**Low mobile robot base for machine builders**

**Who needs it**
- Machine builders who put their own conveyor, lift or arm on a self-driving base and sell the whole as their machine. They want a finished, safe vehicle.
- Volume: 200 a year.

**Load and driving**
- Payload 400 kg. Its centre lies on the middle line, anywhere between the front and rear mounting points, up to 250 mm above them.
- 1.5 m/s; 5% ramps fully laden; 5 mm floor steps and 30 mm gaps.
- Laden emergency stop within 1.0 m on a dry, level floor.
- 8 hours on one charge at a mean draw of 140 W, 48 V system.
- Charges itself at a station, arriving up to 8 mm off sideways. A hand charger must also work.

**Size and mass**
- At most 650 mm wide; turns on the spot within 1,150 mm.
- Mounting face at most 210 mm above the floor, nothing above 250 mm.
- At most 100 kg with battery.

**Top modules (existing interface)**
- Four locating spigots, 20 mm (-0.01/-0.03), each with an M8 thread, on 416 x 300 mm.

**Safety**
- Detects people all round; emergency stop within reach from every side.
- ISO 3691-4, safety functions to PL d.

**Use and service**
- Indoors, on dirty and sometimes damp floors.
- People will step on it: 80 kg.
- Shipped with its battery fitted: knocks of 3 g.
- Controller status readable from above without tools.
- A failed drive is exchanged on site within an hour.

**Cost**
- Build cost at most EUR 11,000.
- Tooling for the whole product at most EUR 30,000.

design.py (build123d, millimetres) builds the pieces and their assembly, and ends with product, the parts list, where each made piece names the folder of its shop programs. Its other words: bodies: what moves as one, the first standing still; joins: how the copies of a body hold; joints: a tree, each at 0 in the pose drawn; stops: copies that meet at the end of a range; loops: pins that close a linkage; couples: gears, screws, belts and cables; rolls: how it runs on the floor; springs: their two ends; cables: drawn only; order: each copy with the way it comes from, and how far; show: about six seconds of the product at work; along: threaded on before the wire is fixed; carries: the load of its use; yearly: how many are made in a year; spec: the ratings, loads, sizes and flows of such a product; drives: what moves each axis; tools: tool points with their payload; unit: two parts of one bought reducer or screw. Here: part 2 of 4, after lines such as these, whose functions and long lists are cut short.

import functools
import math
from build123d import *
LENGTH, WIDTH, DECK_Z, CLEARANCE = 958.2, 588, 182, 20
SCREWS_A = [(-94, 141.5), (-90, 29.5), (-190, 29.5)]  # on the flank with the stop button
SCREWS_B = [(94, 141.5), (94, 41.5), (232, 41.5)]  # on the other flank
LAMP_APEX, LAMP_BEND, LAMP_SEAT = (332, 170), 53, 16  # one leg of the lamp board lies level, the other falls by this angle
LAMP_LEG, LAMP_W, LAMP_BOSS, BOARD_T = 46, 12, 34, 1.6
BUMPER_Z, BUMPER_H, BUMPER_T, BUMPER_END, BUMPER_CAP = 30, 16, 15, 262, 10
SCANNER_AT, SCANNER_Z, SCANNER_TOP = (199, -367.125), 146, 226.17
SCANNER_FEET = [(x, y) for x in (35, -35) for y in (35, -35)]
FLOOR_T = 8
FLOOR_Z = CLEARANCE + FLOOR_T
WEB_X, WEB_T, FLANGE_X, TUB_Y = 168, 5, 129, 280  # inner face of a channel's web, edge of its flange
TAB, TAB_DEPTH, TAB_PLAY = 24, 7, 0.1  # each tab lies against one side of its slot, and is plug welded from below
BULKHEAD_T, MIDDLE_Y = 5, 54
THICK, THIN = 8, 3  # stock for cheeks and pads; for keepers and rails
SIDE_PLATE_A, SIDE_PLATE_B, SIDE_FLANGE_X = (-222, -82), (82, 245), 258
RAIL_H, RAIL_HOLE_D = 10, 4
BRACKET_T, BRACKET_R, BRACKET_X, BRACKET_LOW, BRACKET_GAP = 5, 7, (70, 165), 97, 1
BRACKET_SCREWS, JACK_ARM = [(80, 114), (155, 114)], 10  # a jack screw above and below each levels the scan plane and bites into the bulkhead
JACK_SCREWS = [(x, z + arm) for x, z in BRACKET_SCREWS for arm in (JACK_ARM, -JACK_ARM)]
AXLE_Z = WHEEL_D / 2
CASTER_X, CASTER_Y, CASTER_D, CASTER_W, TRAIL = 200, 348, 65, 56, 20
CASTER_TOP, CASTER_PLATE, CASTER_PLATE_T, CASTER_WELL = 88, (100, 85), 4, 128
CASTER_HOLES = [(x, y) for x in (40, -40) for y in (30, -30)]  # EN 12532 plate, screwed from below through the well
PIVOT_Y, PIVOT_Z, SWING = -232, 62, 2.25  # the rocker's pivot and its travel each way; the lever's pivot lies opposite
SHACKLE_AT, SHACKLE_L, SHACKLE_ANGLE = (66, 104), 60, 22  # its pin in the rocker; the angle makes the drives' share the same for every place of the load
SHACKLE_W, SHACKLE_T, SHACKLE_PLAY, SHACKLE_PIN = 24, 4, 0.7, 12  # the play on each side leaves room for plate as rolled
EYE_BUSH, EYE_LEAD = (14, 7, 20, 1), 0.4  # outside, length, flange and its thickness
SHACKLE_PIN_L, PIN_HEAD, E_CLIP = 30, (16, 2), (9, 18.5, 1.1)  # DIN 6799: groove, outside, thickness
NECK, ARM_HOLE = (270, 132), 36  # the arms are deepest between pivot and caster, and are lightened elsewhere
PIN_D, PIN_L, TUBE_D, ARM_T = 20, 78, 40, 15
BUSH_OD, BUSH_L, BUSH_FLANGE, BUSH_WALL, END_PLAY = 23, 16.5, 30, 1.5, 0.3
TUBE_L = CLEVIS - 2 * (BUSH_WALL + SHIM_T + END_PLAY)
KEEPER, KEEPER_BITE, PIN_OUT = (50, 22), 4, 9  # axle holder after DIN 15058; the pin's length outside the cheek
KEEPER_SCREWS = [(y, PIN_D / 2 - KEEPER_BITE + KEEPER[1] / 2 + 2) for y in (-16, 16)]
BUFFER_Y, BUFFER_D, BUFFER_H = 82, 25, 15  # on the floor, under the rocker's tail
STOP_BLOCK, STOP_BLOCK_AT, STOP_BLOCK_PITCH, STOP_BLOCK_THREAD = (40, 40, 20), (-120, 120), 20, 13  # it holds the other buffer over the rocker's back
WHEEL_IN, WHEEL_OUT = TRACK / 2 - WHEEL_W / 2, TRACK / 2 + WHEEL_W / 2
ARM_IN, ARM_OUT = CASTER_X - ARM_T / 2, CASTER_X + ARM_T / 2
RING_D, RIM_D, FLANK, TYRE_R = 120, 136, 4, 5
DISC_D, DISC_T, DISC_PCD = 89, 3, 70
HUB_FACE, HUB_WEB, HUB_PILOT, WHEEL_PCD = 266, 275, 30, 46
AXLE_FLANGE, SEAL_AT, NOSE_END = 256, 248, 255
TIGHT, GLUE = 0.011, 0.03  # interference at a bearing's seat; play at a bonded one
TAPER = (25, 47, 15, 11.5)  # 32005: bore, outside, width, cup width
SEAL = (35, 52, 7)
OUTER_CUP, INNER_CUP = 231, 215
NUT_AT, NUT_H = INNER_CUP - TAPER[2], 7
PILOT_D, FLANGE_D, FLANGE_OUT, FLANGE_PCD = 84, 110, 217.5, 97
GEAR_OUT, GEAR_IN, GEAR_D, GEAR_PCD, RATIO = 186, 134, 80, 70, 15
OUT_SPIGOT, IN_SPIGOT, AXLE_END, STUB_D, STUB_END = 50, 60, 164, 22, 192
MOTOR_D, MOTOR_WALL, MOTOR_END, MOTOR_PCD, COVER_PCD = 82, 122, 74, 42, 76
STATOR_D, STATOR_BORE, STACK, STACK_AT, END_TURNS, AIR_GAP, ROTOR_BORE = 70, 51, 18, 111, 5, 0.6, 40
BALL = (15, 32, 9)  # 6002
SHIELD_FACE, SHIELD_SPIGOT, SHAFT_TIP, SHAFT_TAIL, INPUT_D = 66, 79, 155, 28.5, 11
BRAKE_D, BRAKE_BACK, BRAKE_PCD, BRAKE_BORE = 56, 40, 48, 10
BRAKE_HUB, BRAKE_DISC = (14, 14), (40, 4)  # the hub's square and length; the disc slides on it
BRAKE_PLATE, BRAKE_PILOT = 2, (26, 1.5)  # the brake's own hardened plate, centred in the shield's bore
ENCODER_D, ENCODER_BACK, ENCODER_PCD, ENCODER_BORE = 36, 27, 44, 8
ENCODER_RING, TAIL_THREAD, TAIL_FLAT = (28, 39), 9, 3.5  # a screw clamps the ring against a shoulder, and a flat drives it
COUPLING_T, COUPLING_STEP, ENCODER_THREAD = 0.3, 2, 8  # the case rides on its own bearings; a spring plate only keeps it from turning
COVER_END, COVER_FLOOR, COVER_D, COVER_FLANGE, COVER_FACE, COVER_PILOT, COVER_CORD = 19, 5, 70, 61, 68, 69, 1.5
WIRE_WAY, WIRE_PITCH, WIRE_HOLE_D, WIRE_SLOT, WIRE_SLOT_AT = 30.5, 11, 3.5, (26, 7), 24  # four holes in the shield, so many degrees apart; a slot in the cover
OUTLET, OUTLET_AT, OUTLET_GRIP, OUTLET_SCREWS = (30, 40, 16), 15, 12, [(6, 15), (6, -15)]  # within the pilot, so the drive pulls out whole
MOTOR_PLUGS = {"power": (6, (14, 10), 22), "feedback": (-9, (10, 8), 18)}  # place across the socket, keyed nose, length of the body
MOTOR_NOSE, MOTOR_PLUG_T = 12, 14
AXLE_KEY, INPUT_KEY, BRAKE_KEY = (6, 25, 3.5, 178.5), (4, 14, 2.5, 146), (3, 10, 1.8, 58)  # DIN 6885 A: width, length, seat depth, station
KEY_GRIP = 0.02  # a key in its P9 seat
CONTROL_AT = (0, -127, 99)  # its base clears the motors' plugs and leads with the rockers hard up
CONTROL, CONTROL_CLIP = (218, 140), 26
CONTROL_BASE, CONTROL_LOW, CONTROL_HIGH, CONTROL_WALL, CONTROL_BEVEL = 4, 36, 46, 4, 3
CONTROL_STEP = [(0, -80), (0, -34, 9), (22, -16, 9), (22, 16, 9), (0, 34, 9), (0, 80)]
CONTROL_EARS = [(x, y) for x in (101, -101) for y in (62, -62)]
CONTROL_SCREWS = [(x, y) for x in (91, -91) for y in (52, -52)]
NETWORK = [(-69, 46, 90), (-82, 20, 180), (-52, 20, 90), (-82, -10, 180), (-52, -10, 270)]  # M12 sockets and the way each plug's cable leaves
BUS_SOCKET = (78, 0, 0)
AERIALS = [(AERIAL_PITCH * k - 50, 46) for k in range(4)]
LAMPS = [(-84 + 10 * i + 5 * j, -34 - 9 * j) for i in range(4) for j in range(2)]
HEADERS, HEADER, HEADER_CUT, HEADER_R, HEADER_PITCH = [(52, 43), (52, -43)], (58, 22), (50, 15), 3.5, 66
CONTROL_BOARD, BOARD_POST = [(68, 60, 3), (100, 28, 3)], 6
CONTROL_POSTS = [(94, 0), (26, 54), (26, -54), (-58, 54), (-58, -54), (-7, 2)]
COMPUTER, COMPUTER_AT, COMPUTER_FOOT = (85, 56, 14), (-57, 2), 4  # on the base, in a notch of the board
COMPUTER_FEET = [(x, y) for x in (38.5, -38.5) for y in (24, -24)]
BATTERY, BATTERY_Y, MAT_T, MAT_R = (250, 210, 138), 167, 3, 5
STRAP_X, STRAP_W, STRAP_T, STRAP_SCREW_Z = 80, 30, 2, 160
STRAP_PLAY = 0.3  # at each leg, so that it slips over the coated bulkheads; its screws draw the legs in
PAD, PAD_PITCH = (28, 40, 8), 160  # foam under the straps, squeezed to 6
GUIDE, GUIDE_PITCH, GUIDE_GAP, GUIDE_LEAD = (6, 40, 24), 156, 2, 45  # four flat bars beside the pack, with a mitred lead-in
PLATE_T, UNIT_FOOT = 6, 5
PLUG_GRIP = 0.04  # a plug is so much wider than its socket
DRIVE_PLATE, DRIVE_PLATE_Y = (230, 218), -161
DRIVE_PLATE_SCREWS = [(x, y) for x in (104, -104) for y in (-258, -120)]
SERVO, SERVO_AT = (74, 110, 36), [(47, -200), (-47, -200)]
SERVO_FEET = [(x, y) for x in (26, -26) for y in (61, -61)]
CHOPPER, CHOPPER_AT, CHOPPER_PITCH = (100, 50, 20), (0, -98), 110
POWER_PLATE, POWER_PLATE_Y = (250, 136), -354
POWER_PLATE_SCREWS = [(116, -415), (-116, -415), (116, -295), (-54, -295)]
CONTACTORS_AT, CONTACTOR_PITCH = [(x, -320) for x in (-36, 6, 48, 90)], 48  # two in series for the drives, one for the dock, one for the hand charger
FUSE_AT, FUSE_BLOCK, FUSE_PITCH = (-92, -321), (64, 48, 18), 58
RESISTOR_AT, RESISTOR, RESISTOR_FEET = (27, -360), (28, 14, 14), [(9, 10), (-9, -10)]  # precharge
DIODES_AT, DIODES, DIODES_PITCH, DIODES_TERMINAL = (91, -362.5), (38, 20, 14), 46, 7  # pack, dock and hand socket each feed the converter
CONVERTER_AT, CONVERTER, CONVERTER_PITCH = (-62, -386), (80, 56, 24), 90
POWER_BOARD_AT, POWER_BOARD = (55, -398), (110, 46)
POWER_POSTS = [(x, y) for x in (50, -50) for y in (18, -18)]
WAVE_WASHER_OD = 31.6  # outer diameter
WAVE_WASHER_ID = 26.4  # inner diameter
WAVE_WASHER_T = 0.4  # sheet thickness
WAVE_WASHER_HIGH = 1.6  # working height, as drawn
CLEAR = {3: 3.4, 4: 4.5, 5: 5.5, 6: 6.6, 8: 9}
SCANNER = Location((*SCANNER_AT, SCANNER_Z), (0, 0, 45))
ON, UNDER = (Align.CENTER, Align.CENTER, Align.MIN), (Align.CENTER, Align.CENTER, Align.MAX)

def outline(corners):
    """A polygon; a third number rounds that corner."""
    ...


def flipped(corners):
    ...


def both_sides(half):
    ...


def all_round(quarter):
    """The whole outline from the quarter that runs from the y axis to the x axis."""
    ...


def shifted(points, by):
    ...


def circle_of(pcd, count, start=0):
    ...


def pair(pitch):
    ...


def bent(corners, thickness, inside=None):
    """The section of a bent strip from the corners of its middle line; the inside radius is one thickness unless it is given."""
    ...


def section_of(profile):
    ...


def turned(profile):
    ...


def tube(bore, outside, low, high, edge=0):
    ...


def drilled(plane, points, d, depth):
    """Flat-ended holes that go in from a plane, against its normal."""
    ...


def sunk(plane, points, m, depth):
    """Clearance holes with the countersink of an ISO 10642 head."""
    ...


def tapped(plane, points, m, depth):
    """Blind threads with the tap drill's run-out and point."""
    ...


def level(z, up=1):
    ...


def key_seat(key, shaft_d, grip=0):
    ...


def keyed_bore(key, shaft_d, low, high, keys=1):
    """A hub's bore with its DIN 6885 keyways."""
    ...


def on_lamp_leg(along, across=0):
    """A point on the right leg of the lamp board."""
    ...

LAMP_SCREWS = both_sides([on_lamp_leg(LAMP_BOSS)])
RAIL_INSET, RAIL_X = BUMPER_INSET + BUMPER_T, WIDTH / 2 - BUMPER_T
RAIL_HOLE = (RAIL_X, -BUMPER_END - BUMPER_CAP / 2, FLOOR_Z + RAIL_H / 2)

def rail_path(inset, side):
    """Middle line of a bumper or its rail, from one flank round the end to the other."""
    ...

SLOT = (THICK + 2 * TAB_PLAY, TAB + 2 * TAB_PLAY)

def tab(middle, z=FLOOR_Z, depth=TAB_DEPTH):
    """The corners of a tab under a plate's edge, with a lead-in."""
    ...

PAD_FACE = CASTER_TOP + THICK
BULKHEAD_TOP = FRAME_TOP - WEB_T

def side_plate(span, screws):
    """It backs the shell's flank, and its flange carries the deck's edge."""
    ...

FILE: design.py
def make_short_side_plate():
    return side_plate(SIDE_PLATE_A, SCREWS_A)


def make_long_side_plate():
    return side_plate(SIDE_PLATE_B, SCREWS_B)


def make_bumper_rail():
    with BuildPart() as rail:
        with BuildSketch(Plane((RAIL_X, -BUMPER_END, FLOOR_Z), x_dir=(1, 0, 0), z_dir=(0, -1, 0))):
            Rectangle(THIN, RAIL_H, align=(Align.MAX, Align.MIN))
        sweep(path=rail_path(RAIL_INSET, RAIL_X).moved(Pos(0, 0, FLOOR_Z)))
        add(drilled(Plane.YZ.offset(RAIL_X), [RAIL_HOLE[1:]], RAIL_HOLE_D, THIN), mode=Mode.SUBTRACT)  # for the bumper's lead
    return rail.part


BRACKET_Y = TUB_Y + BRACKET_GAP + BRACKET_T
BRACKET = [(BRACKET_T / 2 - BRACKET_Y, BRACKET_LOW), (BRACKET_T / 2 - BRACKET_Y, SCANNER_Z - BRACKET_T / 2), (SCANNER_AT[1] - 70, SCANNER_Z - BRACKET_T / 2)]


def make_scanner_bracket():
    x, y = SCANNER_AT
    reach, root = 66, -TUB_Y - 19
    with BuildPart() as bracket:
        with BuildSketch(Plane.YZ):
            add(bent(BRACKET, BRACKET_T, BRACKET_R))
        extrude(amount=WIDTH, both=True)
        with BuildSketch():
            add(outline([(BRACKET_X[0], 0), (BRACKET_X[0], y + x - reach - BRACKET_X[0], 15), (x, y - reach, 10), (x + reach, y, 10),
                         (x + reach + y - root, root, 8), (BRACKET_X[1], root, 4), (BRACKET_X[1], 0)]))
        extrude(amount=DECK_Z, mode=Mode.INTERSECT)
        add(drilled(Plane(SCANNER), SCANNER_FEET, CLEAR[5], BRACKET_T), mode=Mode.SUBTRACT)
        for holes, d in ((BRACKET_SCREWS, CLEAR[5]), (JACK_SCREWS, 5)):
            add(drilled(Plane.XZ.offset(BRACKET_Y), holes, d, BRACKET_T), mode=Mode.SUBTRACT)
    return bracket.part


# ================================================================ rockers, levers and casters
FLANGE_BOLTS = circle_of(FLANGE_PCD, 6)


LEVER_EYE = tuple(Vector(SHACKLE_AT) + Vector(SHACKLE_L, 0).rotate(Axis.Z, SHACKLE_ANGLE))[:2]
ARM_TIP = -CASTER_Y - CASTER_PLATE[1] / 2
# What rocker and lever share: the caster's end, from its neck round the pad to below the pivot
CASTER_END = [(-NECK[0], NECK[1], 40), (ARM_TIP, 110, 6), (ARM_TIP, PAD_FACE), *tab(-CASTER_Y, PAD_FACE), (-TUB_Y, PAD_FACE, 10), (PIVOT_Y - 24, 31, 20),
              (PIVOT_Y + 20, 31, 30)]


def buffer_face(y, z, turn):
    """Two corners of the rocker's edge that lie flat on the buffer's tip at y, z when it has turned so far."""
    ends = [Vector(y + k * (BUFFER_D / 2 + 2) - PIVOT_Y, z - PIVOT_Z).rotate(Axis.Z, -turn) for k in (-1, 1)]
    return [(PIVOT_Y + v.X, PIVOT_Z + v.Y, 3) for v in ends]


def make_rocker_arm():
    """Drawn as seen from the side: the front caster at one end, the drive and the shackle's eye at the other, the pivot between."""
    back = buffer_face(STOP_BLOCK_AT[0], STOP_BLOCK_AT[1] - BUFFER_H, SWING)
    with BuildPart() as arm:
        with BuildSketch():
            add(outline([*CASTER_END, (-62, 37, 8), (-44, 21, 15), (44, 21, 15), *buffer_face(BUFFER_Y, FLOOR_Z + BUFFER_H, -SWING), (84, 119, 14), (46, 131, 30),
                         (-46, 131, 30), (-86, 100, 20), *reversed(back)]))
            with Locations((PIVOT_Y, PIVOT_Z)):
                Circle(TUBE_D / 2 + 0.2, mode=Mode.SUBTRACT)
            with Locations((-172, 71), (-92, 68)):
                Circle(ARM_HOLE / 2, mode=Mode.SUBTRACT)
            with Locations(SHACKLE_AT):
                Circle(EYE_BUSH[0] / 2, mode=Mode.SUBTRACT)
            with Locations((0, AXLE_Z)):
                Circle(PILOT_D / 2, mode=Mode.SUBTRACT)
                with Locations(*FLANGE_BOLTS):
                    Circle(3, mode=Mode.SUBTRACT)
        extrude(amount=ARM_T)
        chamfer(arm.edges().filter_by(GeomType.CIRCLE).filter_by(lambda e: round(2 * e.radius, 2) in (PILOT_D, EYE_BUSH[0])), EYE_LEAD)
    return arm.part


def make_caster_lever():
    """Drawn as seen from the side: the rear caster at one end, the shackle's eye at the other."""
    y, z = LEVER_EYE
    with BuildPart() as lever:
        with BuildSketch():
            add(outline([*flipped(CASTER_END), (y - 15, z + 16, 14), (y - 15, z - 11, 14)]))
            with Locations((-PIVOT_Y, PIVOT_Z)):
                Circle(TUBE_D / 2 + 0.2, mode=Mode.SUBTRACT)
            with Locations((182, 104)):
                Circle(ARM_HOLE / 2, mode=Mode.SUBTRACT)
            with Locations(LEVER_EYE):
                Circle(EYE_BUSH[0] / 2, mode=Mode.SUBTRACT)
        extrude(amount=ARM_T)
        chamfer(lever.edges().filter_by(GeomType.CIRCLE).filter_by(lambda e: round(2 * e.radius, 2) == EYE_BUSH[0]), EYE_LEAD)
    return lever.part


SHACKLE_EYES = [(0, 0), (SHACKLE_L, 0)]
SHACKLE_IN = ARM_T / 2 + EYE_BUSH[3] + SHACKLE_PLAY  # a plate's inner face, from the arm's middle
SHACKLE_OUT, CLIP_PLAY = SHACKLE_IN + SHACKLE_T, 0.1


def make_shackle_plate():
    with BuildPart() as plate:
        with BuildSketch():
            with Locations((SHACKLE_L / 2, 0)):
                SlotCenterToCenter(SHACKLE_L, SHACKLE_W)
            with Locations(*SHACKLE_EYES):
                Circle(SHACKLE_PIN / 2, mode=Mode.SUBTRACT)
        extrude(amount=SHACKLE_T / 2, both=True)
    return plate.part


def make_shackle_pin():
    d, (head, high), groove, tip = SHACKLE_PIN - 0.03, PIN_HEAD, SHACKLE_OUT + CLIP_PLAY, SHACKLE_PIN_L - SHACKLE_OUT
    return turned([(0, -SHACKLE_OUT - high), (head, -SHACKLE_OUT - high, 0.5), (head, -SHACKLE_OUT), (d, -SHACKLE_OUT), (d, groove), (E_CLIP[0], groove),
                   (E_CLIP[0], groove + E_CLIP[2] + 0.05), (d, groove + E_CLIP[2] + 0.05), (d, tip, 0.8), (0, tip)])


def make_e_clip():
    groove, outside, thick = E_CLIP
    with BuildPart() as clip:
        with BuildSketch():
            Circle(outside / 2)
            Circle(groove / 2, mode=Mode.SUBTRACT)
            Rectangle(outside, 0.85 * groove, align=(Align.MIN, Align.CENTER), mode=Mode.SUBTRACT)
        extrude(amount=thick)
    return clip.part


def make_eye_bush():
    outside, length, flange, thick = EYE_BUSH
    return turned([(SHACKLE_PIN, thick - length), (outside, thick - length, 0.3), (outside, 0), (flange, 0), (flange, thick), (SHACKLE_PIN, thick, 0.5)])


def make_caster_pad():
    with BuildPart() as pad:
        with BuildSketch():
            RectangleRounded(*CASTER_PLATE, 5)
            Rectangle(ARM_T + 2 * TAB_PLAY, SLOT[1], mode=Mode.SUBTRACT)
            with Locations(*CASTER_HOLES):
                Circle(4, mode=Mode.SUBTRACT)
        extrude(amount=THICK)
    return pad.part


PIVOT_TUBE = [(BUSH_OD, -TUBE_L / 2, 1), (TUBE_D, -TUBE_L / 2, 0.5), (TUBE_D, TUBE_L / 2, 0.5), (BUSH_OD, TUBE_L / 2, 1)]
PIVOT_PIN = [(0, 0), (PIN_D - 0.04, 0, 1.5), (PIN_D - 0.04, PIN_L, 1), (0, PIN_L)]
PIN_SLOT, PIN_SLOT_AT = THIN + 0.4, PIN_L - PIN_OUT + THIN / 2


def make_pivot_tube():
    with BuildPart() as boss:
        add(turned(PIVOT_TUBE))
    return boss.part


def make_pivot_pin():
    with BuildPart() as pin:
        add(turned(PIVOT_PIN))
        with Locations((0, PIN_D / 2 - KEEPER_BITE - 0.1, PIN_SLOT_AT)):
            Box(PIN_D, PIN_D, PIN_SLOT, align=(Align.CENTER, Align.MIN, Align.CENTER), mode=Mode.SUBTRACT)
    return pin.part


def make_pin_keeper():
    with BuildPart() as keeper:
        with BuildSketch():
            with Locations((0, PIN_D / 2 - KEEPER_BITE + KEEPER[1] / 2)):
                RectangleRounded(*KEEPER, 3)
            with Locations(*KEEPER_SCREWS):
                Circle(CLEAR[5] / 2, mode=Mode.SUBTRACT)
        extrude(amount=THIN)
    return keeper.part


def make_bush():
    with BuildPart() as bush:
        add(turned([(PIN_D, BUSH_WALL - BUSH_L), (BUSH_OD, BUSH_WALL - BUSH_L, 0.4), (BUSH_OD, 0), (BUSH_FLANGE, 0), (BUSH_FLANGE, BUSH_WALL), (PIN_D, BUSH_WALL, 0.8)]))
    return bush.part


def make_buffer():
    with BuildPart() as buffer:
        add(turned([(0, -FLOOR_T), (6, -FLOOR_T), (6, 0), (BUFFER_D, 0), (BUFFER_D, BUFFER_H, 1.5), (0, BUFFER_H)]))
    return buffer.part


def make_caster_plate():
    """Top plate with the outer race of the swivel."""
    with BuildPart() as plate:
        with BuildSketch(level(CASTER_TOP)):
            RectangleRounded(*CASTER_PLATE, 10)
            with Locations(*CASTER_HOLES):
                Circle(CLEAR[8] / 2, mode=Mode.SUBTRACT)
        extrude(amount=-CASTER_PLATE_T)
        under = CASTER_TOP - CASTER_PLATE_T
        add(turned([(0, under), (58, under), (58, 70, 1), (44.1, 70), (44.1, 73), (48.1, 75), (44.1, 77), (44.1, 80), (0, 80)]))
    return plate.part


def make_caster_fork():
    with BuildPart() as fork:
        add(turned([(0, 79.9), (44, 79.9), (44, 77), (48, 75), (44, 73), (44, 69.5), (54, 69.5), (54, 66.5, 1), (0, 66.5)]))
        with BuildSketch(Plane.YZ):
            add(outline([(-22, 67), (26, 67), (TRAIL + 13, 20, 10), (TRAIL - 14, 20, 10)]))
            with Locations((TRAIL, CASTER_D / 2)):
                Circle(6.05, mode=Mode.SUBTRACT)
        extrude(amount=5.5, both=True)
    return fork.part


def make_caster_wheels():
    half = [(12, 6), (CASTER_D, 6, 1.5), (CASTER_D, CASTER_W / 2, 1.5), (48, CASTER_W / 2), (46, CASTER_W / 2 - 3), (20, CASTER_W / 2 - 3),
            (20, CASTER_W / 2), (0, CASTER_W / 2)]
    with BuildPart() as wheels:
        add(turned([(d, -z, *c) for d, z, *c in reversed(half)] + half))
    return wheels.part


# ================================================================ wheel and drive, about the wheel axis
DISC_SEAT = WHEEL_OUT - DISC_T
DISC_SCREWS, WHEEL_BOLTS = circle_of(DISC_PCD, 6, 30), circle_of(WHEEL_PCD, 6)
GEAR_BOLTS, MOTOR_BOLTS, COVER_BOLTS = circle_of(GEAR_PCD, 4, 45), circle_of(MOTOR_PCD, 4, 45), circle_of(COVER_PCD, 6, 30)
BRAKE_BOLTS, ENCODER_BOLTS = circle_of(BRAKE_PCD, 3, 60), circle_of(ENCODER_PCD, 2, 90)
MOTOR_PORTS = {name: Plane((OUTLET_AT + OUTLET[0] / 2, y, COVER_END - OUTLET[2] / 2), x_dir=(0, 1, 0), z_dir=(1, 0, 0)) for name, (y, *_) in MOTOR_PLUGS.items()}
WIRE_HOLES = [tuple(Vector(WIRE_WAY, 0).rotate(Axis.Z, (k - 1.5) * WIRE_PITCH))[:2] for k in range(4)]  # three phases and the thermistor
DISC_THREAD, GEAR_THREAD, COVER_THREAD, BRAKE_THREAD = 9, 11, 9, 9
CUP_SEAT = TAPER[1] - 2 * TIGHT

# Turned profiles: diameter, station, chamfer. The outside comes first, then the bore on the way back.
HUB_OUTSIDE = [(RING_D, WHEEL_IN), (RING_D, WHEEL_IN + FLANK), (RIM_D, WHEEL_IN + FLANK, 1), (RIM_D, WHEEL_OUT - FLANK, 1), (RING_D, WHEEL_OUT - FLANK),
               (RING_D, WHEEL_OUT)]
HUB_BORE = [(DISC_D + 0.6, WHEEL_OUT, 0.4), (DISC_D + 0.6, DISC_SEAT), (59, DISC_SEAT, 0.5), (59, HUB_WEB), (HUB_PILOT, HUB_WEB, 0.5), (HUB_PILOT, HUB_FACE, 0.8),
            (110, HUB_FACE, 3), (110, WHEEL_IN, 0.5)]
AXLE = [(0, AXLE_END), (STUB_D - 0.02, AXLE_END, 0.8), (STUB_D - 0.02, STUB_END), (TAPER[0], STUB_END, 1), (TAPER[0], NUT_AT + 1),
        (22.6, NUT_AT + 1), (22.6, NUT_AT + 4),
        (TAPER[0] + TIGHT, NUT_AT + 4, 0.5), (TAPER[0] + TIGHT, OUTER_CUP + TAPER[2]), (SEAL[0], OUTER_CUP + TAPER[2], 1.2), (SEAL[0], AXLE_FLANGE),
        (62, AXLE_FLANGE, 0.5), (62, HUB_FACE, 0.5),
        (HUB_PILOT - 0.04, HUB_FACE), (HUB_PILOT - 0.04, HUB_FACE + 7, 0.8), (0, HUB_FACE + 7)]
HOUSING_OUTSIDE = [(PILOT_D - 2, GEAR_OUT, 0.5), (PILOT_D - 2, ARM_IN - 1), (PILOT_D - 0.04, ARM_IN), (PILOT_D - 0.04, ARM_OUT), (FLANGE_D, ARM_OUT, 0.5),
                   (FLANGE_D, FLANGE_OUT, 0.8), (66, FLANGE_OUT, 3), (66, NOSE_END, 1)]
HOUSING_BORE = [(SEAL[1], NOSE_END, 0.8), (SEAL[1], SEAL_AT), (CUP_SEAT, SEAL_AT, 0.5), (CUP_SEAT, OUTER_CUP), (42, OUTER_CUP), (42, INNER_CUP), (CUP_SEAT, INNER_CUP),
                (CUP_SEAT, NUT_AT, 0.5), (OUT_SPIGOT, NUT_AT), (OUT_SPIGOT, GEAR_OUT, 1)]
MOTOR_OUTSIDE = [(MOTOR_D, MOTOR_END, 0.5), (MOTOR_D, GEAR_IN, 1), (IN_SPIGOT - 0.04, GEAR_IN), (IN_SPIGOT - 0.04, GEAR_IN + 2.5, 0.5)]
MOTOR_BORE = [(27, GEAR_IN + 2.5), (27, MOTOR_WALL + BALL[2]), (BALL[1], MOTOR_WALL + BALL[2]), (BALL[1], MOTOR_WALL, 0.5), (STATOR_D - 2, MOTOR_WALL),
              (STATOR_D - 2, STACK_AT), (STATOR_D + 0.05, STACK_AT), (STATOR_D + 0.05, MOTOR_END, 0.5)]
SHIELD_OUTSIDE = [(COVER_PILOT - 0.06, SHIELD_FACE, 0.3), (COVER_PILOT - 0.06, COVER_FACE), (MOTOR_D, COVER_FACE, 0.5), (MOTOR_D, MOTOR_END, 0.5),
                  (STATOR_D, MOTOR_END), (STATOR_D, SHIELD_SPIGOT, 0.5)]

WAVE_SEAT = SHIELD_SPIGOT - BALL[2] - WAVE_WASHER_HIGH
SHIELD_BORE = [(BALL[1], SHIELD_SPIGOT, 0.5), (BALL[1], WAVE_SEAT), (BRAKE_PILOT[0], WAVE_SEAT), (BRAKE_PILOT[0], SHIELD_FACE)]
ROTOR_AT, JOURNAL = (STACK_AT - STACK - 2, STACK_AT + 2), BALL[0] + TIGHT
SHAFT = [(0, SHAFT_TAIL), (ENCODER_BORE - GLUE, SHAFT_TAIL, 0.5), (ENCODER_BORE - GLUE, ENCODER_RING[1]), (BRAKE_BORE - GLUE, ENCODER_RING[1], 0.3),
         (BRAKE_BORE - GLUE, SHIELD_FACE), (JOURNAL, SHIELD_FACE, 0.5), (JOURNAL, SHIELD_SPIGOT), (19, SHIELD_SPIGOT), (19, ROTOR_AT[0]),
         (ROTOR_BORE - 0.04, ROTOR_AT[0], 0.8), (ROTOR_BORE - 0.04, ROTOR_AT[1]), (44, ROTOR_AT[1]),
         (44, ROTOR_AT[1] + 2.5, 0.5), (19, ROTOR_AT[1] + 2.5), (19, MOTOR_WALL), (JOURNAL, MOTOR_WALL), (JOURNAL, GEAR_IN, 0.5), (INPUT_D - 0.02, GEAR_IN),
         (INPUT_D - 0.02, SHAFT_TIP, 0.5), (0, SHAFT_TIP)]
COVER_OUTSIDE = [(0, COVER_END), (COVER_D, COVER_END, 1.5), (COVER_D, COVER_FLANGE), (MOTOR_D, COVER_FLANGE, 0.5), (MOTOR_D, COVER_FACE, 0.5)]
CORD_SEAT = SHIELD_FACE - 0.8 * COVER_CORD
COVER_BORE = [(COVER_PILOT, COVER_FACE, 0.4), (COVER_PILOT, CORD_SEAT), (COVER_D - 4.4, CORD_SEAT), (COVER_D - 4.4, COVER_END + COVER_FLOOR), (0, COVER_END + COVER_FLOOR)]


def make_wheel_hub():
    with BuildPart() as hub:
        add(turned(HUB_OUTSIDE + HUB_BORE))
        add(drilled(level(HUB_WEB), WHEEL_BOLTS, CLEAR[6], HUB_WEB - HUB_FACE), mode=Mode.SUBTRACT)
        add(tapped(level(DISC_SEAT), DISC_SCREWS, 3, DISC_THREAD), mode=Mode.SUBTRACT)
    return hub.part


def make_tyre():
    """A polyurethane tread that wraps both flanks of the hub's rim."""
    with BuildPart() as tyre:
        with BuildSketch(Plane.XZ):
            add(outline([(RING_D / 2, WHEEL_IN), (AXLE_Z, WHEEL_IN, TYRE_R), (AXLE_Z, WHEEL_OUT, TYRE_R), (RING_D / 2, WHEEL_OUT)]))
            add(section_of(HUB_OUTSIDE + HUB_BORE), mode=Mode.SUBTRACT)
        revolve(axis=Axis.Z)
    return tyre.part


def make_hub_disc():
    with BuildPart() as disc:
        Cylinder(DISC_D / 2, DISC_T, align=ON)
        add(sunk(level(DISC_T), DISC_SCREWS, 3, DISC_T), mode=Mode.SUBTRACT)
    return disc.part


def make_axle():
    with BuildPart() as axle:
        add(turned(AXLE))
        add(drilled(level(HUB_FACE), WHEEL_BOLTS, 6, HUB_FACE - AXLE_FLANGE), mode=Mode.SUBTRACT)
        with PolarLocations(0, 2):
            add(key_seat(AXLE_KEY, STUB_D), mode=Mode.SUBTRACT)
    return axle.part


def make_bearing_housing():
    with BuildPart() as housing:
        add(turned(HOUSING_OUTSIDE + HOUSING_BORE))
        add(drilled(level(FLANGE_OUT), FLANGE_BOLTS, CLEAR[6], FLANGE_OUT - ARM_OUT), mode=Mode.SUBTRACT)
        add(tapped(level(GEAR_OUT, -1), GEAR_BOLTS, 5, GEAR_THREAD), mode=Mode.SUBTRACT)
    return housing.part


def make_motor_housing():
    with BuildPart() as housing:
        add(turned(MOTOR_OUTSIDE + MOTOR_BORE))
        add(drilled(level(GEAR_IN + 3), MOTOR_BOLTS, CLEAR[4], GEAR_IN + 3 - MOTOR_WALL), mode=Mode.SUBTRACT)
        add(tapped(level(MOTOR_END, -1), COVER_BOLTS, 3, COVER_THREAD), mode=Mode.SUBTRACT)
    return housing.part


def make_end_shield():
    """Carries the rear bearing, and centres the brake in the same bore."""
    with BuildPart() as shield:
        add(turned(SHIELD_OUTSIDE + SHIELD_BORE))
        for holes, d in ((COVER_BOLTS, CLEAR[3]), (WIRE_HOLES, WIRE_HOLE_D)):
            add(drilled(level(SHIELD_SPIGOT), holes, d, SHIELD_SPIGOT - SHIELD_FACE), mode=Mode.SUBTRACT)
        add(tapped(level(SHIELD_FACE, -1), BRAKE_BOLTS, 3, BRAKE_THREAD), mode=Mode.SUBTRACT)
    return shield.part


def make_rotor_shaft():
    with BuildPart() as shaft:
        add(turned(SHAFT))
        add(key_seat(INPUT_KEY, INPUT_D), mode=Mode.SUBTRACT)
        add(key_seat(BRAKE_KEY, BRAKE_BORE), mode=Mode.SUBTRACT)
        with Locations((TAIL_FLAT, 0, ENCODER_RING[1] - 1)):
            Box(ENCODER_BORE, ENCODER_BORE, ENCODER_RING[1], align=(Align.MIN, Align.CENTER, Align.MAX), mode=Mode.SUBTRACT)
        add(tapped(level(SHAFT_TAIL, -1), [(0, 0)], 4, TAIL_THREAD), mode=Mode.SUBTRACT)
    return shaft.part


def wire_slot():
    with BuildSketch() as sketch:
        with Locations((WIRE_SLOT_AT, 0)):
            SlotOverall(*WIRE_SLOT, rotation=90)
    return sketch.sketch


def make_brake_cover():
    with BuildPart() as cover:
        add(turned(COVER_OUTSIDE + COVER_BORE))
        add(drilled(level(COVER_FACE), COVER_BOLTS, CLEAR[3], COVER_FACE - COVER_FLANGE), mode=Mode.SUBTRACT)
        add(drilled(level(COVER_END + COVER_FLOOR), OUTLET_SCREWS, 3, COVER_FLOOR), mode=Mode.SUBTRACT)
        with BuildSketch(level(COVER_END)):
            add(wire_slot())
        extrude(amount=COVER_FLOOR, mode=Mode.SUBTRACT)
    return cover.part


def make_taper_cup():
    bore, outside, width, cup = TAPER
    with BuildPart() as ring:
        add(turned([(37.5, 0), (outside, 0, 0.5), (outside, cup), (44.1, cup)]))
    return ring.part


def make_taper_cone():
    """Inner ring with its nineteen rollers."""
    bore, outside, width, cup = TAPER
    with BuildPart() as ring:
        add(turned([(bore, 0), (29.5, 0), (29.5, 2), (28.6, 2), (33, 12.2), (36.5, 12.2), (36.5, width), (bore, width, 0.5)]))
        with PolarLocations(18.0, 19):
            with Locations(Location((0, 0, 7.05), (0, 14, 0))):
                Cone(2.42, 2.78, 10)
    return ring.part


def make_shaft_seal():
    bore, outside, width = SEAL
    with BuildPart() as seal:
        add(turned([(bore + 3, 0), (outside, 0, 0.6), (outside, width, 0.6), (outside - 4.5, width), (outside - 4.5, 2), (bore + 4.2, 2), (bore + 5, 6.2),
                    (bore + 3.2, 6.6),
                    (bore, 5), (bore + 2.8, 2), (bore, 0.6)]))
    return seal.part


def make_lock_nut():
    with BuildPart() as nut:
        add(turned([(TAPER[0], NUT_AT - NUT_H), (38, NUT_AT - NUT_H, 0.5), (38, NUT_AT, 2), (TAPER[0], NUT_AT)]))
        with Locations((0, 0, NUT_AT)):
            with PolarLocations(19, 4):
                Box(4, 5, NUT_H, align=UNDER, mode=Mode.SUBTRACT)
    return nut.part


def make_axle_key():
    return key_seat(AXLE_KEY, STUB_D, KEY_GRIP)


def make_input_key():
    return key_seat(INPUT_KEY, INPUT_D, KEY_GRIP)


def make_brake_key():
    return key_seat(BRAKE_KEY, BRAKE_BORE, KEY_GRIP)


O_RING_AT, GEAR_SPLIT = GEAR_OUT + 3.2, 159.5


def make_reducer_case():
    """Ring gear and end plates of a two-stage planetary reducer."""
    with BuildPart() as case:
        add(turned([(IN_SPIGOT, GEAR_IN), (GEAR_D, GEAR_IN, 0.5), (GEAR_D, GEAR_OUT, 0.5), (OUT_SPIGOT - 0.04, GEAR_OUT),
                    (OUT_SPIGOT - 0.04, O_RING_AT - 1.4), (46.8, O_RING_AT - 1.4),
                    (46.8, O_RING_AT + 1.4), (OUT_SPIGOT - 0.04, O_RING_AT + 1.4), (OUT_SPIGOT - 0.04, GEAR_OUT + 6, 0.5), (34.1, GEAR_OUT + 6),
                    (34.1, GEAR_OUT - 6), (58.1, GEAR_OUT - 6),
                    (58.1, GEAR_IN + 16), (24.1, GEAR_IN + 16), (24.1, GEAR_IN + 3), (IN_SPIGOT, GEAR_IN + 3)]))
        add(drilled(level(GEAR_OUT), GEAR_BOLTS, CLEAR[5], GEAR_OUT - GEAR_IN), mode=Mode.SUBTRACT)
        add(drilled(level(GEAR_IN + 6), GEAR_BOLTS, 9, 6), mode=Mode.SUBTRACT)
        add(drilled(level(GEAR_IN + 15), MOTOR_BOLTS, 4, 12), mode=Mode.SUBTRACT)
    return case.part


def make_reducer_input():
    with BuildPart() as sun:
        add(turned([(0, GEAR_IN + 3.5), (24, GEAR_IN + 3.5), (24, GEAR_IN + 16.2), (30, GEAR_IN + 16.2), (30, GEAR_SPLIT - 3), (14.5, GEAR_SPLIT - 3),
                    (14.5, GEAR_SPLIT + 2), (0, GEAR_SPLIT + 2)]))
        add(keyed_bore(INPUT_KEY, INPUT_D, GEAR_IN, SHAFT_TIP + 1), mode=Mode.SUBTRACT)
    return sun.part


def make_reducer_output():
    with BuildPart() as carrier:
        add(turned([(14.7, GEAR_SPLIT - 2.8), (58, GEAR_SPLIT - 2.8), (58, GEAR_OUT - 6.1), (34, GEAR_OUT - 6.1), (34, STUB_END - 0.5), (0, STUB_END - 0.5),
                    (0, GEAR_SPLIT + 2.2), (14.7, GEAR_SPLIT + 2.2)]))
        add(keyed_bore(AXLE_KEY, STUB_D, AXLE_END - 0.8, NUT_AT, keys=2), mode=Mode.SUBTRACT)
    return carrier.part


def o_ring(middle, cord):
    with BuildPart() as ring:
        Torus(middle / 2, cord / 2)
    return ring.part


def make_stator():
    with BuildPart() as stack:
        add(tube(STATOR_BORE, STATOR_D, STACK_AT - STACK, STACK_AT))
        with Locations((0, 0, STACK_AT)):
            with PolarLocations(STATOR_BORE / 2, 18):
                Box(2.4, 1.2, STACK, align=UNDER, mode=Mode.SUBTRACT)
    return stack.part


def make_windings():
    with BuildPart() as windings:
        for low in (STACK_AT, STACK_AT - STACK - END_TURNS):
            add(tube(STATOR_BORE + 2.6, STATOR_D - 4, low, low + END_TURNS, 1))
    return windings.part


def make_rotor():
    with BuildPart() as rotor:
        add(tube(ROTOR_BORE, STATOR_BORE - 2 * AIR_GAP, *ROTOR_AT))
        with Locations((0, 0, ROTOR_AT[0])):
            with PolarLocations(STATOR_BORE / 2 - AIR_GAP, 10):
                Box(5, 0.6, STACK + 4, align=ON, mode=Mode.SUBTRACT)  # between the magnets
    return rotor.part


def make_ball_inner():
    return tube(BALL[0], 20.4, 0, BALL[2])


def make_ball_outer():
    return tube(21, BALL[1], 0, BALL[2], 0.3)


def wave_washer_helper(radius):
    turns = [math.radians(10 * i) for i in range(36)]
    wave = (WAVE_WASHER_HIGH - WAVE_WASHER_T) / 2
    return Edge.make_spline([(radius * math.cos(a), radius * math.sin(a), wave + wave * math.cos(3 * a)) for a in turns], periodic=True)


def make_wave_washer_washer():
    with BuildPart() as washer:
        sheet = Face.make_surface_from_curves(wave_washer_helper(WAVE_WASHER_ID / 2), wave_washer_helper(WAVE_WASHER_OD / 2))  # the waved underside
        extrude(sheet, amount=WAVE_WASHER_T, dir=(0, 0, 1))
    return washer.part


BRAKE_FACE = SHIELD_FACE - BRAKE_PLATE


def make_brake_body():
    """Coil body and armature of a spring-applied brake, drawn released."""
    disc = BRAKE_FACE - BRAKE_DISC[1] - 0.2
    with BuildPart() as body:
        add(turned([(19, BRAKE_BACK), (BRAKE_D, BRAKE_BACK, 0.6), (BRAKE_D, disc - 3.6), (BRAKE_D - 3, disc - 3.6), (BRAKE_D - 3, disc - 3),
                    (BRAKE_D, disc - 3), (BRAKE_D, disc), (19, disc)]))
        add(drilled(level(BRAKE_FACE), BRAKE_BOLTS, 6, 5))
        add(drilled(level(SHIELD_FACE), BRAKE_BOLTS, CLEAR[3], SHIELD_FACE), mode=Mode.SUBTRACT)
        add(drilled(level(BRAKE_BACK + 3), BRAKE_BOLTS, 6, 3), mode=Mode.SUBTRACT)
        add(drilled(level(BRAKE_BACK, -1), ENCODER_BOLTS, 3, ENCODER_THREAD), mode=Mode.SUBTRACT)
    return body.part


def make_brake_plate():
    pilot, deep = BRAKE_PILOT[0] - 0.04, SHIELD_FACE + BRAKE_PILOT[1]
    with BuildPart() as plate:
        add(turned([(21, BRAKE_FACE), (BRAKE_D, BRAKE_FACE), (BRAKE_D, SHIELD_FACE), (pilot, SHIELD_FACE), (pilot, deep, 0.4), (21, deep)]))
        add(drilled(level(SHIELD_FACE), BRAKE_BOLTS, CLEAR[3], BRAKE_PLATE), mode=Mode.SUBTRACT)
    return plate.part


def make_brake_hub():
    with BuildPart() as hub:
        with BuildSketch(level(SHIELD_FACE)):
            RectangleRounded(BRAKE_HUB[0], BRAKE_HUB[0], 2.5)
        extrude(amount=-BRAKE_HUB[1])
        add(keyed_bore(BRAKE_KEY, BRAKE_BORE, BRAKE_BACK, SHIELD_FACE), mode=Mode.SUBTRACT)
    return hub.part


def make_brake_disc():
    """It floats on the hub's square, so that armature and plate both grip it."""
    with BuildPart() as disc:
        with BuildSketch(level(BRAKE_FACE - 0.1)):
            Circle(BRAKE_DISC[0] / 2)
            RectangleRounded(BRAKE_HUB[0] + 0.06, BRAKE_HUB[0] + 0.06, 2.5, mode=Mode.SUBTRACT)
        extrude(amount=-BRAKE_DISC[1])
    return disc.part


ENCODER_FACE = BRAKE_BACK - COUPLING_STEP - COUPLING_T


def make_encoder_case():
    """It runs on the ring in a bearing at each end."""
    low, high = ENCODER_RING
    return turned([(13, ENCODER_BACK), (ENCODER_D, ENCODER_BACK, 0.5), (ENCODER_D, ENCODER_FACE), (12.06, ENCODER_FACE), (12.06, high - 3.4), (21, high - 3.4),
                   (21, low + 2.4), (12.06, low + 2.4), (12.06, low + 0.2), (13, low + 0.2)])


def make_encoder_coupling():
    """Spring plate on the case's face, with two cranked legs: stiff in turning, soft every other way."""
    leg = [(ENCODER_D / 2 - 4, ENCODER_FACE), (ENCODER_D / 2 + 0.3, ENCODER_FACE), (ENCODER_D / 2 + 0.3, BRAKE_BACK - COUPLING_T),
           (ENCODER_PCD / 2 + 4, BRAKE_BACK - COUPLING_T), (ENCODER_PCD / 2 + 4, BRAKE_BACK), (ENCODER_D / 2, BRAKE_BACK),
           (ENCODER_D / 2, ENCODER_FACE + COUPLING_T), (ENCODER_D / 2 - 4, ENCODER_FACE + COUPLING_T)]
    with BuildPart() as coupling:
        add(tube(24, ENCODER_D - 2, ENCODER_FACE, ENCODER_FACE + COUPLING_T))
        with BuildSketch(Plane.YZ):
            add([outline(leg), outline(flipped(leg))])
        extrude(amount=4, both=True)
        add(drilled(level(BRAKE_BACK), ENCODER_BOLTS, CLEAR[3], COUPLING_T), mode=Mode.SUBTRACT)
    return coupling.part


def make_encoder_ring():
    """Hollow shaft with the graduated disc; its D bore fits the flat on the rotor's tail."""
    low, high = ENCODER_RING
    with BuildPart() as ring:
        add(turned([(ENCODER_BORE, high), (12, high), (12, high - 3.5), (20, high - 3.5), (20, low + 2.5), (12, low + 2.5), (12, low), (ENCODER_BORE, low)]))
        with Locations((TAIL_FLAT + 0.01, 0, low)):
            Box(1, 5, high - low - 2, align=(Align.MIN, Align.CENTER, Align.MIN))
    return ring.part


def make_motor_socket():
    """Right-angle connector on the motor's end. It passes the rocker's bore with the drive; both plugs go on afterwards, from the front."""
    with BuildPart() as block:
        with BuildSketch(level(COVER_END)):
            with Locations((OUTLET_AT, 0)):
                RectangleRounded(*OUTLET[:2], 3)
            with Locations(*OUTLET_SCREWS):
                Circle(CLEAR[3] / 2, mode=Mode.SUBTRACT)
        extrude(amount=-OUTLET[2])
        add(drilled(level(COVER_END - OUTLET_GRIP), OUTLET_SCREWS, 6.2, OUTLET[2]), mode=Mode.SUBTRACT)
        for name, (_, nose, _) in MOTOR_PLUGS.items():
            with BuildSketch(MOTOR_PORTS[name]):
                add(keyed_nose(*nose))
            extrude(amount=-MOTOR_NOSE, mode=Mode.SUBTRACT)
    return block.part


def motor_plug(name):
    _, (width, thick), length = MOTOR_PLUGS[name]
    with BuildPart() as plug:
        with BuildSketch():
            add(keyed_nose(width + PLUG_GRIP, thick))
        extrude(amount=-MOTOR_NOSE)
        Box(width + 2, MOTOR_PLUG_T, length, align=ON)
        chamfer(plug.edges().group_by(Axis.Z)[-1], 1)
    return plug.part


# ================================================================ controller
def control_outline(inset=0, clip=CONTROL_CLIP, radius=6):
    x, y = CONTROL[0] / 2 - inset, CONTROL[1] / 2 - inset
    return outline(all_round([(x - clip, y, radius), (x, y - clip, radius)]))


def control_high_part(inset=0):
    """The plan of the housing's raised half."""
    with BuildSketch() as sketch:
        add(outline([(x - inset, y, *r) for x, y, *r in CONTROL_STEP] + [(-CONTROL[0], CONTROL_STEP[-1][1]), (-CONTROL[0], CONTROL_STEP[0][1])]))
    return sketch.sketch


def control_room(high):
    """The plan of the pocket under the whole housing, or under its raised half; the corners stay full for the screws."""
    with BuildSketch() as sketch:
        x, y, clip = CONTROL[0] / 2 - CONTROL_WALL, CONTROL[1] / 2 - CONTROL_WALL, CONTROL_CLIP + 10
        half = [(-x + clip, y, 10), (-x, y - clip, 10), (-x, clip - y, 10), (-x + clip, -y, 10)]
        add(outline(half + [(-CONTROL_WALL, -y, 10), (-CONTROL_WALL, y, 10)] if high else both_sides(half)))
    return sketch.sketch


HEADER_SCREWS = [p for at in HEADERS for p in shifted(pair(HEADER_PITCH), at)]
M12_HOLES = [s[:2] for s in NETWORK]
CONTROL_THREAD, COMPUTER_SCREWS = 10, shifted(COMPUTER_FEET, COMPUTER_AT)


def make_controller_housing():
    with BuildPart() as housing:
        with BuildSketch(level(CONTROL_BASE)):
            add(control_outline())
        extrude(amount=CONTROL_HIGH - CONTROL_BASE)
        chamfer(housing.edges().group_by(Axis.Z)[-1], CONTROL_BEVEL)
        with BuildSketch(level(CONTROL_LOW)):
            Rectangle(2 * CONTROL[0], CONTROL[1] + 2)
            add(control_high_part(), mode=Mode.SUBTRACT)
        extrude(amount=CONTROL_HIGH, mode=Mode.SUBTRACT)
        for high, top in ((False, CONTROL_LOW), (True, CONTROL_HIGH)):
            with BuildSketch(level(top - CONTROL_WALL)):
                add(control_room(high))
            extrude(amount=-top, mode=Mode.SUBTRACT)
        for holes, d in ((M12_HOLES, 16), (AERIALS, 6), (LAMPS, 3)):
            add(drilled(level(CONTROL_HIGH), holes, d, CONTROL_WALL), mode=Mode.SUBTRACT)
        with BuildSketch(level(CONTROL_LOW)):
            with Locations(*HEADERS):
                RectangleRounded(*HEADER_CUT, HEADER_R)
            with Locations(*HEADER_SCREWS):
                Circle(1.5)
            with Locations(BUS_SOCKET[:2]):
                Circle(8)
        extrude(amount=-CONTROL_WALL, mode=Mode.SUBTRACT)
        add(tapped(level(CONTROL_BASE, -1), CONTROL_SCREWS, 4, CONTROL_THREAD), mode=Mode.SUBTRACT)
    return housing.part


def make_controller_base():
    with BuildPart() as base:
        with BuildSketch():
            RectangleRounded(*CONTROL, 6)
            with Locations(*CONTROL_EARS):
                Circle(CLEAR[4] / 2, mode=Mode.SUBTRACT)
            with Locations(*CONTROL_POSTS, *COMPUTER_SCREWS):
                Circle(1.5, mode=Mode.SUBTRACT)
        extrude(amount=CONTROL_BASE)
        add(sunk(level(0, -1), CONTROL_SCREWS, 4, CONTROL_BASE), mode=Mode.SUBTRACT)
    return base.part


def bare_board(shape, holes, d):
    with BuildPart() as board:
        with BuildSketch():
            add(shape)
            with Locations(*holes):
                Circle(d / 2, mode=Mode.SUBTRACT)
        extrude(amount=BOARD_T)
    return board.part


def make_controller_board():
    corners = all_round(CONTROL_BOARD)
    side_x, side_y, _ = CONTROL_BOARD[1]
    edge, high, low = COMPUTER_AT[0] + COMPUTER[0] / 2 + 1.5, *(COMPUTER_AT[1] + k * (COMPUTER[1] / 2 + 1.5) for k in (1, -1))
    notch = [(6 - side_x, -side_y - 6), (6 - side_x, low, 2), (edge, low, 2), (edge, high, 2), (6 - side_x, high, 1), (6 - side_x, side_y + 6)]
    return bare_board(outline(corners[:5] + notch + corners[-1:]), CONTROL_POSTS, 3.2)


def make_computer():
    """Single-board computer on its heat spreader."""
    with BuildPart() as computer:
        with BuildSketch():
            RectangleRounded(*COMPUTER[:2], 3)
            with Locations(*COMPUTER_FEET):
                Circle(CLEAR[3] / 2, mode=Mode.SUBTRACT)
        extrude(amount=COMPUTER_FOOT)
        Box(COMPUTER[0] - 16, COMPUTER[1], COMPUTER[2], align=ON)
    return computer.part


def make_power_board():
    return bare_board(RectangleRounded(*POWER_BOARD, 2), POWER_POSTS, 3.2)


def make_lamp_board():
    """A V, so that one board lights the sloping and the level part of a left or a right lens."""
    knee = LAMP_W / 2 / math.cos(math.radians(LAMP_BEND / 2))
    leg = [(*on_lamp_leg(LAMP_LEG, k * LAMP_W / 2), 2) for k in (1, -1)]
    return bare_board(outline([(0, knee, 4), *leg, (0, -knee, 4), *flipped(leg)]), LAMP_SCREWS, 2.7)


def make_m12_socket():
    """IEC 61076-2 M12 x 1 socket that screws into an M16 x 1.5 hole."""
    with BuildPart() as socket:
        add(turned([(0, -8), (16, -8), (16, 0), (15, 0), (15, 13, 0.5), (12, 13), (12, 5), (0, 5)]))
        with BuildSketch():
            RegularPolygon(9.5, 6, major_radius=False)
        extrude(amount=3)
    return socket.part


def make_m12_plug():
    """Low angled plug; its cable leaves along x."""
    with BuildPart() as plug:
        add(turned([(0, 6), (12, 6), (12, 13), (16, 13), (16, 25, 1.5), (0, 25)]))
        with Locations(Location((0, 0, 19), (0, 90, 0))):
            Cylinder(4.5, 17, align=ON)
    return plug.part


def make_aerial_socket():
    """SMA socket."""
    with BuildPart() as socket:
        add(turned([(0, -7), (6, -7), (6, 0), (6.35, 0), (6.35, 10), (4.6, 10), (4.6, 8), (0, 8)]))
        with BuildSketch():
            RegularPolygon(4, 6, major_radius=False, rotation=30)
        extrude(amount=2)
    return socket.part


def make_light_pipe():
    return turned([(0, -32), (2.8, -32), (2.8, -5), (3 - GLUE, -4), (3 - GLUE, 0), (4, 0), (3, 1), (0, 1)])


def make_header():
    """Sealed 35-pole header with a flange."""
    with BuildPart() as header:
        with BuildSketch():
            RectangleRounded(HEADER_PITCH + 8, HEADER[1] + 2, 4)
            with Locations(*pair(HEADER_PITCH)):
                Circle(CLEAR[3] / 2, mode=Mode.SUBTRACT)
        extrude(amount=2)
        with BuildSketch(level(2)):
            RectangleRounded(*HEADER, 5)
            RectangleRounded(HEADER[0] - 3, HEADER[1] - 3, 3.5, mode=Mode.SUBTRACT)
        extrude(amount=18)
        with BuildSketch():
            RectangleRounded(HEADER_CUT[0] - 0.6, HEADER_CUT[1] - 0.6, HEADER_R)
        extrude(amount=-8)
    return header.part


def make_header_plug():
    with BuildPart() as plug:
        with BuildSketch(level(2)):
            RectangleRounded(HEADER[0] - 3 + PLUG_GRIP, HEADER[1] - 3, 3.5)
        extrude(amount=18)
        with BuildSketch(level(20)):
            RectangleRounded(HEADER[0] + 4, HEADER[1] + 4, 7)
        extrude(amount=15)
        chamfer(plug.edges().group_by(Axis.Z)[-1], 1.5)
    return plug.part


# ================================================================ supply and sensors
CONTROL_FEET = shifted(CONTROL_EARS, CONTROL_AT)
SERVO_SCREWS = [p for at in SERVO_AT for p in shifted(SERVO_FEET, at)] + shifted(pair(CHOPPER_PITCH), CHOPPER_AT)
CONTACTOR_FEET, FUSE_FEET = [(0, CONTACTOR_PITCH / 2), (0, -CONTACTOR_PITCH / 2)], [(0, FUSE_PITCH / 2), (0, -FUSE_PITCH / 2)]
CONVERTER_FEET = [(x, y) for x, _ in pair(CONVERTER_PITCH) for y in (18, -18)]
POWER_SCREWS = [p for at in CONTACTORS_AT for p in shifted(CONTACTOR_FEET, at)] + shifted(FUSE_FEET, FUSE_AT) + shifted(CONVERTER_FEET, CONVERTER_AT)
POWER_BOARD_FEET, RESISTOR_SCREWS = shifted(POWER_POSTS, POWER_BOARD_AT), shifted(RESISTOR_FEET, RESISTOR_AT)
DIODE_SCREWS = shifted(pair(DIODES_PITCH), DIODES_AT)
STRAP_FRONT, STRAP_REAR = MIDDLE_Y - STRAP_PLAY - STRAP_T / 2, TUB_Y + STRAP_PLAY + STRAP_T / 2
STRAP = [(STRAP_FRONT, STRAP_SCREW_Z - 8), (STRAP_FRONT, BULKHEAD_TOP + 3), (STRAP_REAR, BULKHEAD_TOP + 3), (STRAP_REAR, STRAP_SCREW_Z - 8)]
PAD_TOP = (FLOOR_Z + MAT_T + BATTERY[2] + STRAP[1][1] - STRAP_T / 2 + PAD[2]) / 2  # at its free thickness, midway between pack and strap


def mounting_plate(size, y, screws, threads):
    """An aluminium plate that spreads the heat of what it carries into the floor."""
    with BuildPart() as plate:
        with BuildSketch(level(FLOOR_Z)):
            with Locations((0, y)):
                RectangleRounded(*size, 5)
            for holes, d in ((screws, CLEAR[5]), *threads):
                with Locations(*holes):
                    Circle(d / 2, mode=Mode.SUBTRACT)
        extrude(amount=PLATE_T)
    return plate.part


def make_drive_plate():
    return mounting_plate(DRIVE_PLATE, DRIVE_PLATE_Y, DRIVE_PLATE_SCREWS, [(SERVO_SCREWS + CONTROL_FEET, 4)])


def make_power_plate():
    return mounting_plate(POWER_PLATE, POWER_PLATE_Y, POWER_PLATE_SCREWS, [(POWER_SCREWS, 4), (POWER_BOARD_FEET + RESISTOR_SCREWS + DIODE_SCREWS, 3)])

def make_battery_strap():
    with BuildPart() as strap:
        with BuildSketch(Plane.YZ):
            add(bent(STRAP, STRAP_T))
        extrude(amount=STRAP_W / 2, both=True)
        with BuildSketch(Plane.XZ):
            with Locations((0, STRAP_SCREW_Z)):
                Circle(CLEAR[5] / 2)
        extrude(amount=-LENGTH, mode=Mode.SUBTRACT)
    return strap.part


def make_battery_guide():
    thick, wide, high = GUIDE
    with BuildPart() as guide:
        with BuildSketch(Plane.XZ):
            add(outline([(0, 0), (thick, 0), (thick, high), (0, high - thick * math.tan(math.radians(GUIDE_LEAD)))]))
        extrude(amount=wide / 2, both=True)
    return guide.part


def make_battery_mat():
    with BuildPart() as mat:
        with BuildSketch():
            RectangleRounded(2 * STRAP_W, BATTERY[1] - 12, MAT_R)
        extrude(amount=MAT_T)
    return mat.part


def make_strap_pad():
    with BuildPart() as pad:
        with BuildSketch():
            RectangleRounded(*PAD[:2], MAT_R)
        extrude(amount=-PAD[2])
    return pad.part


BATTERY_PORT = (-29, -BATTERY[1] / 2 + 60, BATTERY[2] - 13)  # minus, plus and data in one plug
BATTERY_PLUG = (34, 10, 20)


def keyed_nose(width, thick):
    """The section of a plug with one corner cut off, so that it goes in one way only."""
    x, y = width / 2, thick / 2
    return outline([(-x, -y), (x, -y), (x, y - 3), (x - 3, y), (-x, y)])


def make_battery():
    """A cased pack with two grip wells and a sunk socket."""
    with BuildPart() as pack:
        with BuildSketch():
            RectangleRounded(*BATTERY[:2], 6)
        extrude(amount=BATTERY[2])
        chamfer(pack.edges().group_by(Axis.Z)[-1], 2)
        with Locations((0, 0, BATTERY[2])):
            with Locations(*pair(BATTERY[0] - 36)):
                Box(20, 100, 22, align=UNDER, mode=Mode.SUBTRACT)
            with Locations((BATTERY_PORT[0], BATTERY_PORT[1] - 30)):
                Box(64, 64, 23, align=UNDER, mode=Mode.SUBTRACT)
        with BuildSketch(Plane(BATTERY_PORT, x_dir=(1, 0, 0), z_dir=(0, -1, 0))):
            add(keyed_nose(*BATTERY_PLUG[:2]))
        extrude(amount=-BATTERY_PLUG[2], mode=Mode.SUBTRACT)
    return pack.part


def make_battery_plug():
    width, thick, depth = BATTERY_PLUG
    with BuildPart() as plug:
        with BuildSketch(Plane.XZ):
            add(keyed_nose(width + PLUG_GRIP, thick))
        extrude(amount=-depth)
        with Locations((0, 0, 3)):
            Box(width + 2, 20, 18, align=(Align.CENTER, Align.MAX, Align.CENTER))
    return plug.part


# No plug fits another's socket: place, width and thickness
SERVO_PORTS = {"motor": ((23, 38), 22, 12), "feedback": ((0, 38), 14, 9), "bus": ((-23, 38), 20, 7), "supply": ((0, -38), 28, 10)}


def make_servo_drive():
    with BuildPart() as drive:
        with BuildSketch():
            RectangleRounded(SERVO[0], SERVO[1] + 22, 4)
            with Locations(*SERVO_FEET):
                Circle(CLEAR[4] / 2, mode=Mode.SUBTRACT)
        extrude(amount=UNIT_FOOT)
        Box(*SERVO, align=ON)
        with Locations((0, 0, SERVO[2])):
            with GridLocations(8, 0, 8, 1):
                Box(4, 48, 6, align=UNDER, mode=Mode.SUBTRACT)  # fins
        with BuildSketch(level(SERVO[2])):
            for place, *size in SERVO_PORTS.values():
                with Locations(place):
                    add(keyed_nose(*size))
        extrude(amount=-8, mode=Mode.SUBTRACT)
    return drive.part


def drive_plug(port):
    place, width, thick = SERVO_PORTS[port]
    with BuildPart() as plug:
        with BuildSketch():
            add(keyed_nose(width + PLUG_GRIP, thick))
        extrude(amount=-8)
        Box(width + 2, 16, 14, align=ON)
    return plug.part


def make_chopper():
    """It burns the braking energy that the pack can't take."""
    with BuildPart() as chopper:
        with BuildSketch():
            RectangleRounded(CHOPPER_PITCH + 10, CHOPPER[1], 3)
            with Locations(*pair(CHOPPER_PITCH)):
                Circle(CLEAR[4] / 2, mode=Mode.SUBTRACT)
        extrude(amount=UNIT_FOOT)
        Box(*CHOPPER, align=ON)
        with Locations((0, 0, CHOPPER[2])):
            with GridLocations(0, 7, 1, 6):
                Box(CHOPPER[0] - 12, 3.5, 6, align=UNDER, mode=Mode.SUBTRACT)
    return chopper.part


def make_resistor():
    with BuildPart() as resistor:
        Box(*RESISTOR, align=ON)
        chamfer(resistor.edges().filter_by(Axis.X).group_by(Axis.Z)[-1], 3)
        with BuildSketch():
            with Locations(*RESISTOR_FEET):
                RectangleRounded(9, 8, 1)
                Circle(CLEAR[3] / 2, mode=Mode.SUBTRACT)
        extrude(amount=2)
        with Locations((0, 0, RESISTOR[2] / 2)):
            Cylinder(1, RESISTOR[0] + 16, rotation=(0, 90, 0))
    return resistor.part


DIODE_TERMINALS = [(DIODES_TERMINAL * (k - 1.5), 0) for k in range(4)]  # converter, pack, dock, hand socket


def make_diode_module():
    with BuildPart() as module:
        with BuildSketch():
            RectangleRounded(DIODES_PITCH + 8, DIODES[1], 2)
            with Locations(*pair(DIODES_PITCH)):
                Circle(CLEAR[3] / 2, mode=Mode.SUBTRACT)
        extrude(amount=2)
        Box(*DIODES, align=ON)
        with Locations(*[(x, y, DIODES[2]) for x, y in DIODE_TERMINALS]):
            Box(DIODES_TERMINAL - 2, 8, 3, align=ON)
    return module.part


STUD_Z, STUD_PITCH = 58, 18


def make_contactor():
    with BuildPart() as contactor:
        with BuildSketch():
            SlotCenterToCenter(CONTACTOR_PITCH, 12, rotation=90)
            with Locations(*CONTACTOR_FEET):
                Circle(CLEAR[4] / 2, mode=Mode.SUBTRACT)
        extrude(amount=UNIT_FOOT)
        add(tube(0, 39, 0, 50, 1))
        with Locations((0, 0, 50)):
            Box(2, 34, 12, align=ON)
            with Locations(*pair(STUD_PITCH)):
                Cylinder(4.5, STUD_Z - 48, align=ON)
    return contactor.part


PLUS_STUD, FUSE_Z = (-24, 17), 30
FUSED_STUDS, MINUS_STUDS = [(x, -2) for x in (-8, 8, 24)], [(x, -17) for x in (-24, -8, 8, 24)]  # converter, chargers, drives


def make_fuse_block():
    with BuildPart() as block:
        with BuildSketch():
            RectangleRounded(FUSE_BLOCK[0], FUSE_PITCH + 10, 3)
            with Locations(*FUSE_FEET):
                Circle(CLEAR[4] / 2, mode=Mode.SUBTRACT)
        extrude(amount=UNIT_FOOT)
        Box(*FUSE_BLOCK, align=ON)
        with Locations((0, 0, FUSE_BLOCK[2])):
            with Locations(PLUS_STUD, *FUSED_STUDS, *MINUS_STUDS):
                Cylinder(4.5, FUSE_Z - 16, align=ON)
            with Locations(*shifted(FUSED_STUDS, (0, 12))):
                Box(10, 12, 8, align=ON)  # fuses
            with Locations((0, PLUS_STUD[1]), (0, MINUS_STUDS[0][1])):
                Box(FUSE_BLOCK[0] - 8, 8, 2, align=ON)  # bars
    return block.part
